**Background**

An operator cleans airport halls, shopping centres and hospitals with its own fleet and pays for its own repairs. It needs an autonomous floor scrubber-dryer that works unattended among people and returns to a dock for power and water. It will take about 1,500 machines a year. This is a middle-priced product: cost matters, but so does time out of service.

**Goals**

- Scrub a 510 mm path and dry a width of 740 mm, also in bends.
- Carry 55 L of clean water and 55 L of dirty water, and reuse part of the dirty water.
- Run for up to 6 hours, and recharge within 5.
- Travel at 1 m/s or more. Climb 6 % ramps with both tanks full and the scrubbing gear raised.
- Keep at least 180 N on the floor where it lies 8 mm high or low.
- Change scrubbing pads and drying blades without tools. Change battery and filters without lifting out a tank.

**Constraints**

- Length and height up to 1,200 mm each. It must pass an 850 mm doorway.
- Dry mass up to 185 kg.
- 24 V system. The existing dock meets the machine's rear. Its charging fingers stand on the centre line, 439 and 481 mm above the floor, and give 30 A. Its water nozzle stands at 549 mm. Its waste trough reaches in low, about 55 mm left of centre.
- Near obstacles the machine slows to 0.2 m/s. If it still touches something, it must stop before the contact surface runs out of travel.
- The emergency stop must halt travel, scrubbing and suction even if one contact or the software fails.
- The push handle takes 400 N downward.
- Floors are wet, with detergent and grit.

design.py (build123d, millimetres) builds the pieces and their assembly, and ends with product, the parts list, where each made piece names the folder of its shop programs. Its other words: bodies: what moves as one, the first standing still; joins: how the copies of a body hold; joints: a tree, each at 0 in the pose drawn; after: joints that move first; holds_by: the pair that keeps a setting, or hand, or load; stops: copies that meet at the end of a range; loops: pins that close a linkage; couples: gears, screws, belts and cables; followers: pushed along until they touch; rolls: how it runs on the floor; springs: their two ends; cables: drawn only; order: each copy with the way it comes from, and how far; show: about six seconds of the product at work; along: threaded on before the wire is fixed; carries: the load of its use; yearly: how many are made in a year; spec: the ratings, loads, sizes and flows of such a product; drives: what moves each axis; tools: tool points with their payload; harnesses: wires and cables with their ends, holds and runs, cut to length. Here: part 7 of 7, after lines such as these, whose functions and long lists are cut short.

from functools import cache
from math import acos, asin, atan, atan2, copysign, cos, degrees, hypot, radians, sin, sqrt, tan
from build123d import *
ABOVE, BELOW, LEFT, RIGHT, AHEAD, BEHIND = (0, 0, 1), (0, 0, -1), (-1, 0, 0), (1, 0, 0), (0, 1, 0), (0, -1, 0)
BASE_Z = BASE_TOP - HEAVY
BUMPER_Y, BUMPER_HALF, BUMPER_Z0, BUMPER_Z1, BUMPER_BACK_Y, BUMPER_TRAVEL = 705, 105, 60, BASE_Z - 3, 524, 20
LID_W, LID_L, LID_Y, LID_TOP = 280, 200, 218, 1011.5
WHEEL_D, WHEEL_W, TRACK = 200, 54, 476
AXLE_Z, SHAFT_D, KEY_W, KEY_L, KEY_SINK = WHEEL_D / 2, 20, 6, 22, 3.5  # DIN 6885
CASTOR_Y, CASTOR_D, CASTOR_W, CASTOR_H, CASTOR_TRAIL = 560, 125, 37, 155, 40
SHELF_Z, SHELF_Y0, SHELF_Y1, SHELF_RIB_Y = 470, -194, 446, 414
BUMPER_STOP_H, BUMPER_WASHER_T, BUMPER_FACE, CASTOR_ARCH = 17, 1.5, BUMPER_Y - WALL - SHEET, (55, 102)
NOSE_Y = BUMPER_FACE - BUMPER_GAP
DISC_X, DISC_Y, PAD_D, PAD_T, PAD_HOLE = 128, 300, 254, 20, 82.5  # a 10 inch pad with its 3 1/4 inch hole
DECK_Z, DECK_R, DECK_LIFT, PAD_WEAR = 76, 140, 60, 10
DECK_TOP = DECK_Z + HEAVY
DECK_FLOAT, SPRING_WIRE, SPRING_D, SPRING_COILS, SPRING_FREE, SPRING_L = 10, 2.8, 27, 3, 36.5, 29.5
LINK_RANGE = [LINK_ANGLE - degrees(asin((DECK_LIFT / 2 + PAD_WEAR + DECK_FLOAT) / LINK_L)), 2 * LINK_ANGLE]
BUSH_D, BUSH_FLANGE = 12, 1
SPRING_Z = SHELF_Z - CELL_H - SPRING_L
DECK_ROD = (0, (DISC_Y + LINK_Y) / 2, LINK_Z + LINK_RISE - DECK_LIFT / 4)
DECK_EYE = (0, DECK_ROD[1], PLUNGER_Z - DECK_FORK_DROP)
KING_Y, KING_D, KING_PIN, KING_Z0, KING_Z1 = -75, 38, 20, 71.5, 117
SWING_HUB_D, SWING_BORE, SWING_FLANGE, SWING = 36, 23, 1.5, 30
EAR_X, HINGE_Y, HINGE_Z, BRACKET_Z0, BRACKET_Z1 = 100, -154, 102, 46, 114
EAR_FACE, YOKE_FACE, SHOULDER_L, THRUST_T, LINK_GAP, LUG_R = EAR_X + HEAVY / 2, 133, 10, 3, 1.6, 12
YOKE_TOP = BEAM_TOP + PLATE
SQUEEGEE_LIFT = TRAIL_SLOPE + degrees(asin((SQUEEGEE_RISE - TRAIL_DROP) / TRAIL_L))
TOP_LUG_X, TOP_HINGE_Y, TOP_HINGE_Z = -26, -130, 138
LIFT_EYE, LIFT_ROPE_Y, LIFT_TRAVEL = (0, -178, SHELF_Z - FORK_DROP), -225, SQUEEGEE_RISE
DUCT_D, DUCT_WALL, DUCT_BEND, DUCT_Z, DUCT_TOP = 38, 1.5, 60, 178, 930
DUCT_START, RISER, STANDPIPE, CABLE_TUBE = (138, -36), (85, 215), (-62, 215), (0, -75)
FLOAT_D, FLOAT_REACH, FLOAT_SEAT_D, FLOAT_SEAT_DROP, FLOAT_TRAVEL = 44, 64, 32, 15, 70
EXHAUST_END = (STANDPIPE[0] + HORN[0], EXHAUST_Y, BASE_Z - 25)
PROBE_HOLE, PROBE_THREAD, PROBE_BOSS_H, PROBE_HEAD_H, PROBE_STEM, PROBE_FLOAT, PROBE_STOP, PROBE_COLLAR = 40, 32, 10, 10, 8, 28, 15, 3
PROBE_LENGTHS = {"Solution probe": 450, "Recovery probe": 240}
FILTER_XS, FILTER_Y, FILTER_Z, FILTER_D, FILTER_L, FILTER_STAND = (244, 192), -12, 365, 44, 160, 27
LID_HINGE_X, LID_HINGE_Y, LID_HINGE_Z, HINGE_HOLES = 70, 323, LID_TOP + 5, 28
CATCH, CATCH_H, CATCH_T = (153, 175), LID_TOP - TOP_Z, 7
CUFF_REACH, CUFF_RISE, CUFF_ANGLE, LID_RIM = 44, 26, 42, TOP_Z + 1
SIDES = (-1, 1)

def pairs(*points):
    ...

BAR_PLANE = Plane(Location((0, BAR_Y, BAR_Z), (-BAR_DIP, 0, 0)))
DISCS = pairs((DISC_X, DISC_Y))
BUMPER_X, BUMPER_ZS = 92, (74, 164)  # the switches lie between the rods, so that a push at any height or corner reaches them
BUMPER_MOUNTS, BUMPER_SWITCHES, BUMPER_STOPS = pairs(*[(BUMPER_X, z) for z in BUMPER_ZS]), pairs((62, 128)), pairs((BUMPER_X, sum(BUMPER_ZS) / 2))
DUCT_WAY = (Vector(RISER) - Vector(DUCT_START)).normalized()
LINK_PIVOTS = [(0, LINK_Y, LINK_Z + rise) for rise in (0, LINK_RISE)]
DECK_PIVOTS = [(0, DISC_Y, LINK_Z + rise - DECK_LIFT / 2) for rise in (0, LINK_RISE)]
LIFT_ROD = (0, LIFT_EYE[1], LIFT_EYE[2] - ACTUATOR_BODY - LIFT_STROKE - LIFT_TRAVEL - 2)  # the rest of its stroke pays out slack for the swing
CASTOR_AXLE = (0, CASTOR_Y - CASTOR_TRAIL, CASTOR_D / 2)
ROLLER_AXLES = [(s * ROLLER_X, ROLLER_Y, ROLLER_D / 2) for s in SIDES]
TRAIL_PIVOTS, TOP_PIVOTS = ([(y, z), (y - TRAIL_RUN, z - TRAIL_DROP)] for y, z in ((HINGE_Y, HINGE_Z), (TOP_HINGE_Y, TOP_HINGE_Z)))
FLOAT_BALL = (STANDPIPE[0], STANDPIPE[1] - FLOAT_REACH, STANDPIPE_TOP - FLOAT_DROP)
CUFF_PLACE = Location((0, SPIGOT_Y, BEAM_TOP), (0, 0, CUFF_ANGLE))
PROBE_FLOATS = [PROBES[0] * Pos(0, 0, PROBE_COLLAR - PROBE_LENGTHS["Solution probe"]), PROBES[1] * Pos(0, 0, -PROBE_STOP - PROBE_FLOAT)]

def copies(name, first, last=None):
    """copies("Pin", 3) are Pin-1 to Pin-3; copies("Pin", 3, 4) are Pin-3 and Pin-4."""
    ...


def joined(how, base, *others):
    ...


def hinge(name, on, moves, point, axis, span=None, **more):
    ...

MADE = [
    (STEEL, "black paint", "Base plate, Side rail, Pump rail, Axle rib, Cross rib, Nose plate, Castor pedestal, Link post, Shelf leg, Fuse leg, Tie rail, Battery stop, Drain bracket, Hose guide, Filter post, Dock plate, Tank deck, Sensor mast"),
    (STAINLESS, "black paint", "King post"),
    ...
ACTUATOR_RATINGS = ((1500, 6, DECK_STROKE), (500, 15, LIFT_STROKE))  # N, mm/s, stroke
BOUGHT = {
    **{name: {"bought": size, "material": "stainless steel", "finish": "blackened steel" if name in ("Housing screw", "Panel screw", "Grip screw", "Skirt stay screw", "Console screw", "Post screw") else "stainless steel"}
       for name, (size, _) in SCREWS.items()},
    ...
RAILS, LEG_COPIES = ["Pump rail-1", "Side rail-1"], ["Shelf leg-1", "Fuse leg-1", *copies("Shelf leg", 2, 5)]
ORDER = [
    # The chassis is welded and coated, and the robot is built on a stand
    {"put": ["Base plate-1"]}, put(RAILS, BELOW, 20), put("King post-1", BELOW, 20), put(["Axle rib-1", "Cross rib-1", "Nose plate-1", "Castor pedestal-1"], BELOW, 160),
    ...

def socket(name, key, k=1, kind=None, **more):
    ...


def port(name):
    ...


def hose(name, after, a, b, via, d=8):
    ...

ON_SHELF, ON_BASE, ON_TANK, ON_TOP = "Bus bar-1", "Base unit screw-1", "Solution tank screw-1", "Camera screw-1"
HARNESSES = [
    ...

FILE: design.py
    hose("Sediment hose", ON_BASE, socket("Recycling pump", "out"), socket("Sediment filter", "top", kind="Cartridge"), [50]),
    hose("Carbon hose", ON_BASE, socket("Sediment filter", "bottom", kind="Cartridge"), socket("Carbon filter", "bottom", kind="Cartridge"), [105, [sum(FILTER_XS) / 2, FILTER_Y - FILTER_STAND, 243]]),
    hose("Return hose", ON_TANK, socket("Carbon filter", "top", kind="Cartridge"), port("Tank port-1"), [285, [186, -38, 492], [150, -5, 545], [122, 45, 620]]),
]

product = {
    "name": "Autonomous floor scrubber-dryer",
    "yearly": 1500,
    "pieces": {**{name: {"folder": name.lower().replace(" ", "_"), "material": material, "finish": finish} for material, finish, names in MADE for name in names.split(", ")}, **BOUGHT},
    "bodies": {
        "frame": ["Base plate-1"],
        **{f"{side} wheel": [f"{name}-{k}" for name in ("Traction output", "Wheel shaft", "Seal sleeve", "Wheel centre", "Tyre", "End washer", "Wheel bolt")]
           + copies("Bearing inner ring", 2 * k - 1, 2 * k) + copies("Key", 2 * k - 1, 2 * k) for k, side in ((1, "left"), (2, "right"))},
        "castor fork": ["Castor fork-1"],
        "castor wheel": ["Castor wheel-1"],
        "lower link": ["Deck link-1", *copies("Pivot bush", 4)],
        "upper link": ["Deck link-2", *copies("Pivot bush", 5, 8), *copies("Rod lug", 2), "Rod pin-1", "Actuator pin clip-3"],
        "deck": ["Deck plate-1", "Water tee-1", *copies("Link pin", 3, 4), *copies("Link pin clip", 3, 4), *copies("Brush motor screw", 8),
                 *[c for name in ("Deck cheek", "Brush motor", "Deck skirt", "Water nozzle") for c in copies(name, 2)]],
        **{f"{side} disc": [f"{name}-{k}" for name in ("Brush motor shaft", "Drive hub", "Hub washer", "Hub screw", "Pad holder", "Keeper", "Keeper screw", "Keeper nut", "Floor pad", "Pad retainer")]
           + copies("Magnet", 3 * k - 2, 3 * k) for k, side in ((1, "left"), (2, "right"))},
        "deck plunger": ["Deck plunger-1", "Seat washer-1", "Deck fork head-1", "Eye pin-1", "Actuator pin clip-1"],
        "deck actuator": ["Actuator-1"],
        "deck rod": ["Actuator rod-1"],
        "squeegee rod": ["Squeegee actuator rod-1"],
        "swing": ["Swing hub-1", "Swing bracket-1", "Swing lug-1", *copies("Swing bush", 2), *copies("Thrust washer", 2), *[f"{name}-{k}" for name in ("Shoulder screw", "Pivot lock nut") for k in (1, 2, 5)]],
        **{f"{side} trailing link": [f"Trailing link-{k}", f"Pivot bush-{k + 8}", f"Pivot bush-{k + 10}"] for k, side in ((1, "left"), (2, "right"))},
        "top link": ["Top link-1"],
        "squeegee": [*[f"{name}-1" for name in ("Squeegee yoke", "Yoke lug", "Beam top", "Beam wall", "Spigot", "Squeegee core", "Rear blade", "Front blade", "Front strap", "Hose cuff", "Cuff ring")],
                     *[c for name in ("Yoke ear", "End clamp", "End cap", "Beam screw", "Knob", "Knob washer", "Knob stud", "Roller bracket", "Roller fork", "End seal") for c in copies(name, 2)],
                     *[c for name in ("End seal screw", "Roller nut", "Roller stud", "Roller bracket nut") for c in copies(name, 4)], *copies("Blade screw", 6), *copies("Blade peg", 4), *copies("End peg", 2),
                     *copies("Thrust washer", 3, 4), *[f"{name}-{k}" for name in ("Shoulder screw", "Pivot lock nut") for k in (3, 4, 6)]],
        "float": ["Float ball-1"],
        **{name.lower(): [f"{name} float-1"] for name in PROBE_LENGTHS},
        "bumper": ["Bumper-1", "Bumper plate-1", *[c for name in ("Bumper rod", "Bumper washer", "Bumper screw") for c in copies(name, 4)]],
        **{f"bumper switch {k}": [f"Switch plunger-{k}"] for k in (1, 2)},
        "left roller": ["Roller wheel-1"],
        "right roller": ["Roller wheel-2"],
        "lid": ["Tank lid-1", "Lid gasket-1", *copies("Hinge leaf", 2), *copies("Lid screw", 4)],
        "left catch": ["Catch bar-1"],
        "right catch": ["Catch bar-2"],
    },
    "joins": [
        # MIG fillets on the chassis, TIG on stainless and aluminium, 309L filler at the king post
        *joined("weld", "Base plate-1", *RAILS, "Axle rib-1", "Cross rib-1", "Nose plate-1", "Castor pedestal-1", "King post-1", "Battery stop-1", "Drain bracket-1", "Hose guide-1", "Filter post-1", *copies("Link post", 2), *LEG_COPIES),
        *joined("weld", "Shelf-1", "Shelf rib-1", "Plunger guide-1"), *joined("weld", "Deck link-2", *copies("Rod lug", 2)),
        *joined("weld", "Axle rib-1", *RAILS), *joined("weld", "Cross rib-1", *RAILS, *copies("Link post", 2)),
        *[join for k in (1, 2) for join in joined("weld", f"Tie rail-{k}", *copies("Shelf leg", 2, 3))],
        *joined("weld", "Deck plate-1", *copies("Deck cheek", 2)), *joined("weld", "Swing bracket-1", "Swing hub-1", "Swing lug-1"), *joined("weld", "Squeegee yoke-1", *copies("Yoke ear", 2), "Yoke lug-1"),
        *joined("weld", "Beam top-1", "Beam wall-1", "Spigot-1"),
        *joined("weld", "Beam wall-1", *copies("Blade peg", 4)),  # stud welds, which leave the outer face plain
        # Fittings are spin-welded into the tanks, pipes and stays hot-air welded from outside.
        # Of the outlet valve only the boss is welded, and the unit screws into it
        *joined("weld", "Solution tank-1", "Fill inlet-1", "Tank port-1", "Detergent inlet-1", "Outlet valve-1", "Filler-1", "Probe boss-1"),
        *joined("weld", "Recovery tank-1", "Tank port-2", "Drain spigot-1", "Downpipe-1", "Probe boss-2", "Standpipe-1", "Cable tube-1", *copies("Tank stay", 5)),
        *joined("weld", "Detergent bottle-1", "Bottle outlet-1", "Refill coupling-1"), ["Drain coupling-1", "Downpipe-1", "weld"], ["Tank baffle-1", "Standpipe-1", "weld"],
        ["Duct grommet-1", "Recovery tank-1", "press"],
        *[[f"Contact stud-{k}", f"Charge contact-{k}", "solder"] for k in (1, 2)],  # silver brazed
        *[[f"Bearing {ring_name} ring-{k}", f"{seat}-{(k + 1) // 2}", "press"] for k in range(1, 5) for ring_name, seat in (("inner", "Wheel shaft"), ("outer", "Bearing housing"))],
        *[[f"Shaft seal-{k}", f"Bearing housing-{k}", "press"] for k in (1, 2)],
        *[[f"Pivot bush-{k}", f"Deck link-{(k + 3) // 4}" if k < 9 else f"Trailing link-{2 - k % 2}", "press"] for k in range(1, 13)], *joined("press", "Plunger guide-1", *copies("Pivot bush", 13, 14)),
        *joined("press", "Swing hub-1", *copies("Swing bush", 2)), *joined("press", "Shelf-1", *copies("Board standoff", 9), *copies("Small clinch nut", 8), *copies("Small clinch nut", 22, 23)),
        *joined("press", "Nose plate-1", *copies("Pivot bush", 15, 18)), *joined("press", "Fuse leg-1", *copies("Small clinch nut", 24, 29)),
        *joined("press", "Filter post-1", *copies("Small clinch nut", 9, 10), *copies("Large clinch nut", 8, 11)),
        *joined("snap", "Sediment filter-1", *copies("Filter clip", 2)), *joined("snap", "Carbon filter-1", *copies("Filter clip", 3, 4)),
        *joined("press", "Dock plate-1", *copies("Small clinch nut", 11, 19), "Large clinch nut-7"), *joined("press", "Tank deck-1", *copies("Small clinch nut", 20, 21), *copies("Blower stud", 3), *copies("Dock stud", 2)),
        *joined("press", "Beam top-1", *copies("Knob stud", 2), *copies("Roller stud", 4)), *[[f"End peg-{k}", f"End clamp-{k}", "press"] for k in (1, 2)],
        *[[f"{name} cap-{k}", f"{name} nut-{k}", "press"] for name in ("Pole", "Stud") for k in range(1, 5)], *[[f"Contact cap-{k}", f"Contact nut-{k + 2}", "press"] for k in (1, 2)],
        *[[f"Large clinch nut-{k}", leg, "press"] for k, leg in enumerate(LEG_COPIES, 1)],
        *[[f"Magnet-{k}", f"Drive hub-{(k + 2) // 3}", "glue"] for k in range(1, 7)], *[[f"Keeper-{(k + 2) // 3}", f"Magnet-{k}", "magnet"] for k in range(1, 7)],
        *[[f"Pad retainer-{k}", f"Pad holder-{k}", "snap"] for k in (1, 2)], *joined("clamp", "Deck plate-1", *copies("Deck skirt", 2)),
        ["Hose cuff-1", "Spigot-1", "press"], ["Cuff ring-1", "Hose cuff-1", "crimp"], ["Debris bag-1", "Suction duct-1", "press"], ["Float shut off-1", "Standpipe-1", "press"], ["Duct grommet-1", "Suction duct-1", "press"],
        *joined("press", "Drain hose-1", "Hose stem-1", "Drain valve-1"), ["Hose stem-1", "Drain coupling-1", "press"], ["Drain cap-1", "Drain valve-1", "press"], *joined("crimp", "Drain hose-1", *copies("Hose clamp", 2)),
        *joined("press", "Dock drain hose-1", "Drain spigot-1", "Drain elbow-1"), *joined("crimp", "Dock drain hose-1", *copies("Dock hose clamp", 2)),
        ["Exhaust hose-1", "Blower-1", "press"], ["Exhaust clamp-1", "Exhaust hose-1", "crimp"], *joined("snap", "Blower-1", *copies("Blower mount", 3)),
        ["Duct clip-1", "Suction duct-1", "snap"], ["Valve clip-1", "Drain valve-1", "clamp"], ["Actuator clip-1", "Squeegee actuator-1", "snap"], ["Service cap-1", "Rear housing-1", "snap"],
        *joined("snap", "Tank deck-1", *copies("Deck grommet", 2)), ["Rib grommet-1", "Cross rib-1", "snap"], ["Base grommet-1", "Base plate-1", "snap"], ["Base grommet-2", "Pump rail-1", "snap"],
        ["Mast grommet-1", "Sensor mast-1", "snap"], ["Lidar grommet-1", "Sensor hood-1", "snap"],
        *joined("glue", "Tank deck-1", *copies("Tie mount", 9), *copies("Tie mount", 14, 16)), *joined("glue", "Base plate-1", "Tie mount-10", *copies("Tie mount", 17, 18)),
        ["Tie mount-11", "Console bracket-1", "glue"], *joined("glue", "Shelf leg-5", *copies("Tie mount", 12, 13)),
        ["Visor-1", "Sensor hood-1", "glue"], ["Touch screen-1", "Console-1", "glue"], ["Lid gasket-1", "Tank lid-1", "glue"], ["Blower gasket-1", "Blower-1", "glue"],  # acrylic foam tape
    ],
    "joints": [
        *[hinge(f"{side} wheel", "frame", f"{side} wheel", (s * TRACK / 2, 0, AXLE_Z), LEFT) for s, side in zip(SIDES, ("left", "right"))],
        hinge("castor swivel", "frame", "castor fork", (0, CASTOR_Y, CASTOR_H - 10), ABOVE),
        hinge("castor roll", "castor fork", "castor wheel", CASTOR_AXLE, LEFT),
        # As drawn the pads just touch the floor; to scrub, the rod runs out by half of the float
        {"name": "deck float", "type": "slide", "on": "frame", "moves": "deck plunger", "at": [*DECK_EYE[:2], SHELF_Z], "axis": list(ABOVE), "range": [0, DECK_FLOAT]},
        hinge("deck actuator tilt", "deck plunger", "deck actuator", DECK_EYE, RIGHT, [-0.5, 0.8]),
        {"name": "deck lift", "type": "slide", "on": "deck actuator", "moves": "deck rod", "at": list(DECK_ROD), "axis": list(ABOVE), "range": [-(PAD_WEAR + DECK_FLOAT) / 2, DECK_LIFT / 2], "after": {"deck float": 0}},
        *[hinge(name, "frame", name, pivot, LEFT, LINK_RANGE) for name, pivot in zip(("lower link", "upper link"), LINK_PIVOTS)],
        hinge("deck level", "lower link", "deck", DECK_PIVOTS[0], RIGHT, LINK_RANGE),
        *[hinge(f"{side} disc", "deck", f"{side} disc", (*disc, DECK_TOP), ABOVE) for disc, side in zip(DISCS, ("left", "right"))],
        # At work this rod runs 17 further out, which only slackens the rope so that the squeegee swings and floats
        {"name": "squeegee actuator", "type": "slide", "on": "frame", "moves": "squeegee rod", "at": list(LIFT_ROD), "axis": list(ABOVE), "range": [0, LIFT_TRAVEL]},
        hinge("squeegee swing", "frame", "swing", (0, KING_Y, (KING_Z0 + KING_Z1) / 2), ABOVE, [-SWING, SWING], holds_by="load"),  # the floor's drag trails it
        # The links rise singly, and the play of their short bushes lets the beam rock by a degree
        *[hinge(name, "swing", body, (x, *pivot), LEFT, [0, SQUEEGEE_LIFT]) for name, body, x, pivot in (
            ("squeegee lift", "right trailing link", EAR_FACE, TRAIL_PIVOTS[0]), ("left trailing link", "left trailing link", -EAR_FACE, TRAIL_PIVOTS[0]), ("top link", "top link", TOP_LUG_X, TOP_PIVOTS[0]))],
        hinge("squeegee level", "right trailing link", "squeegee", (YOKE_FACE, *TRAIL_PIVOTS[1]), RIGHT, [0, SQUEEGEE_LIFT]),
        {"name": "float", "type": "slide", "on": "frame", "moves": "float", "at": list(FLOAT_BALL), "axis": list(ABOVE), "range": [0, FLOAT_TRAVEL], "holds_by": "load"},
        *[hinge(f"{side} roller", "squeegee", f"{side} roller", axle, LEFT) for axle, side in zip(ROLLER_AXLES, ("left", "right"))],
        hinge("lid", "frame", "lid", (0, LID_HINGE_Y, LID_HINGE_Z), LEFT, [0, 90], holds_by=["Hinge foot-1", "Hinge leaf-1"], after={"left catch": 90, "right catch": 90}),
        *[hinge(f"{side} catch", "frame", f"{side} catch", (*point, LID_TOP), axis, [0, 90], holds_by=[f"Catch post-{k}", f"Catch bar-{k}"])
          for k, side, point, axis in zip((1, 2), ("left", "right"), pairs(CATCH), (ABOVE, BELOW))],
        *[{"name": name.lower(), "type": "slide", "on": "frame", "moves": name.lower(), "at": list(place.position), "axis": list(ABOVE), "range": [0, length - PROBE_COLLAR - PROBE_FLOAT - PROBE_STOP], "holds_by": "load"}
          for (name, length), place in zip(PROBE_LENGTHS.items(), PROBE_FLOATS)],
        # A push on a corner also skews the bumper about the far rods' heads
        *[{"name": name, "type": "slide", "on": "frame", "moves": name, "at": [x, NOSE_Y, z], "axis": list(BEHIND), "range": [0, BUMPER_TRAVEL]}
          for name, (x, z) in zip(("bumper", "bumper switch 1", "bumper switch 2"), [(0, sum(BUMPER_ZS) / 2), *BUMPER_SWITCHES])],
    ],
    "stops": [{"joint": "squeegee swing", "at": s * SWING, "between": ["Swing bracket-1", f"Swing stop-{k}"]} for k, s in enumerate(SIDES, 1)]
             + [{"joint": "deck float", "at": 0, "between": ["Deck plunger-1", "Pivot bush-14"]}, {"joint": "deck float", "at": DECK_FLOAT, "between": ["Seat washer-1", "Pivot bush-13"]}]
             + [{"joint": "bumper", "at": 0, "between": ["Bumper rod-1", "Nose plate-1"]}, {"joint": "bumper", "at": BUMPER_TRAVEL, "between": ["Bumper plate-1", "Bumper stop-1"]}],
    "followers": [{"joint": f"bumper switch {k}", "between": [f"Switch plunger-{k}", "Bumper plate-1"], "toward": -1} for k in (1, 2)],
    "springs": [{"copy": "Deck spring-1", "from": ["deck plunger", [*DECK_EYE[:2], SPRING_Z]], "to": ["frame", [*DECK_EYE[:2], SPRING_Z + SPRING_L]]},
                *[{"copy": f"Bumper spring-{k}", "from": ["frame", [x, NOSE_Y + BUSH_FLANGE, z]], "to": ["bumper", [x, BUMPER_FACE, z]]} for k, (x, z) in enumerate(BUMPER_MOUNTS, 1)]],

    "loops": [{"between": ["upper link", "deck"], "at": list(DECK_PIVOTS[1]), "axis": list(RIGHT)}, {"between": ["deck rod", "upper link"], "at": list(DECK_ROD), "axis": list(RIGHT)},
              {"between": ["left trailing link", "squeegee"], "at": [-YOKE_FACE, *TRAIL_PIVOTS[1]], "axis": list(RIGHT)}, {"between": ["top link", "squeegee"], "at": [TOP_LUG_X, *TOP_PIVOTS[1]], "axis": list(RIGHT)}],
    "couples": [{"follows": "squeegee level", "drive": "squeegee actuator", "ratio": SQUEEGEE_LIFT / LIFT_TRAVEL, "cable": True}],
    "drives": [
        *[{"joint": f"{side} wheel", "by": [f"Traction motor-{k}", f"Traction output-{k}"], "rated": 15, "peak": 40, "speed": 690, "brake": True} for k, side in ((1, "left"), (2, "right"))],
        *[{"joint": f"{side} disc", "by": [f"Brush motor-{k}", f"Brush motor shaft-{k}"], "rated": 6, "peak": 14, "speed": 1200} for k, side in ((1, "left"), (2, "right"))],
        *[{"joint": name, "by": [f"{unit}-1", f"{unit} rod-1"], "rated": force, "peak": force, "speed": speed, "brake": True}  # the brake is the self-locking screw
          for name, unit, (force, speed, _) in zip(("deck lift", "squeegee actuator"), ("Actuator", "Squeegee actuator"), ACTUATOR_RATINGS)],
    ],
    "tools": [{"on": "Solution tank-1", "at": [0, DISC_Y, SHELF_Z], "payload_kg": 55}],
    "rolls": {"along": list(AHEAD), "wheels": [["left wheel", "Tyre-1"], ["right wheel", "Tyre-2"], ["castor roll", "Castor wheel-1"], ["left roller", "Roller wheel-1"], ["right roller", "Roller wheel-2"]]},
    # Rails, all from the 25.6 V battery:
    # - 40 A through the 50 A main fuse and the contactor to the power board, whose self-resetting blade breakers feed the traction driver (20 A, AWG12: wheel motors
    #   and encoders, by the wheel cables), the brush driver (20 A, AWG12: disc motors, by the brush leads) and the blower (15 A, AWG14).
    # - 10 A from the battery's auxiliary output, which the power button wakes, to the control board: 6.4 A while scrubbing, 9 A with everything on. Five blade fuses share it:
    #   4 A for the computer (lidar, five cameras, screen; tank loom), 5 V (load cell, inertial unit) and 3.3 V (controller, potentiometers, level probes, bumper switches), which take 2.9 A;
    #   1 A for the stop loop and the beacon (0.4 A); and behind the stop relay 4 A for both actuators (2.5 A), 3 A for pumps and valves (2.2 A), by the front and rear looms,
    #   and 2 A for ENABLE (1.1 A).
    # - The stop button's first contact feeds COIL_P: the coils of the contactor and the stop relay, and the traction driver's first safe-torque-off input.
    #   Its second contact feeds ENABLE: the only supply of the brake coils, the second safe-torque-off input, and the enable inputs of brush driver and blower.
    #   Either contact alone so stops wheels, discs and blower and closes the spring brakes, whatever the contactor, the dc link and the firmware do.
    # - To start, the controller closes the stop relay; ENABLE charges the drivers' capacitors through a 10 ohm PTC and a diode on the power board, and the contactor closes
    #   once SENSE shows the bus within 1.5 V of the battery (60 A at most). It starts only if the contactor's mirror contact has shown it open.
    # - Lidar and cameras slow the robot to 0.2 m/s near obstacles. The bumper's switches open after 1 of its 20 mm, and it stops in 13 more (221 kg, wet tyres at 0.4, 20 ms).
    #   They go straight to the traction driver's forward-inhibit inputs, by the driver loom, as well as to the controller.
    # - 30 A from the dock contacts to the battery's charge port, which is dead until the dock answers.
    "harnesses": HARNESSES,
    "cables": [
        {"d": 2.5, "finish": "stainless steel", "through": [["squeegee rod", [0, LIFT_ROD[1] - 3, LIFT_ROD[2] - 10], [0, -0.3, -1]], ["squeegee", [0, LIFT_ROPE_Y, YOKE_TOP], [0, -0.3, -1]]]},  # lift rope, with a swaged loop through the rod's eye and the yoke
        {"d": 42, "finish": "black rubber", "through": [["squeegee", list((CUFF_PLACE * Pos(CUFF_REACH, 0, CUFF_RISE)).position), list(Plane(CUFF_PLACE).x_dir)],
                                                       ["swing", [EAR_X - 5, HINGE_Y - 10, BRACKET_Z1 + 32], [0.3, 1, 0.5]],
                                                       ["frame", [*DUCT_START, DUCT_Z], list(DUCT_WAY)]]},  # corrugated stretch hose, 38 bore, screwed into the cuff and pushed over the duct
    ],
    "order": ORDER,
    "show": [
        {"move": {"deck lift": -DECK_FLOAT / 2, "deck float": DECK_FLOAT / 2}, "seconds": 0.5},
        {"move": {"roll": 500, "left disc": 1080, "right disc": -1080}, "seconds": 1.5, "steady": True},
        {"move": {"roll": 800, "left disc": 1800, "right disc": -1800, "squeegee swing": 22}, "seconds": 1, "steady": True},
        {"move": {"roll": 1100, "left disc": 2520, "right disc": -2520, "squeegee swing": -15}, "seconds": 1, "steady": True},
        {"move": {"squeegee swing": 0, "deck lift": DECK_LIFT / 2, "deck float": 0, "squeegee actuator": LIFT_TRAVEL}, "seconds": 1},
        {"move": {"roll": 0}, "seconds": 1.5},
        {"move": {"left catch": 90, "right catch": 90}, "seconds": 0.4},
        {"move": {"deck lift": 0, "deck float": 0, "squeegee actuator": 0, "lid": 80}, "seconds": 1},
        {"move": {"lid": 0}, "seconds": 0.6},
        {"move": {"left catch": 0, "right catch": 0}, "seconds": 0.4},
    ],
    "carries": [{"on": ["Solution tank-1"], "newtons": 540}, {"on": ["Recovery tank-1"], "newtons": 540}],
    "spec": {"size": [740, 1055, 1045], "grams": 165000, "volts": 24, "watts": 1100, "run_hours": 6,
             "loads": [{"on": "Handlebar-1", "newtons": 400, "way": list(BELOW), "at": list(BAR_PLANE.origin)}],
             "flows": [{"of": "air", "bar": 0.13, "in": list(Vector(*DUCT_START, DUCT_Z) + DUCT_WAY * 10), "out": [*EXHAUST_END[:2], BASE_Z], "open": {"float": 0}, "shut": {"float": FLOAT_TRAVEL}, "bore": 25}]},
}
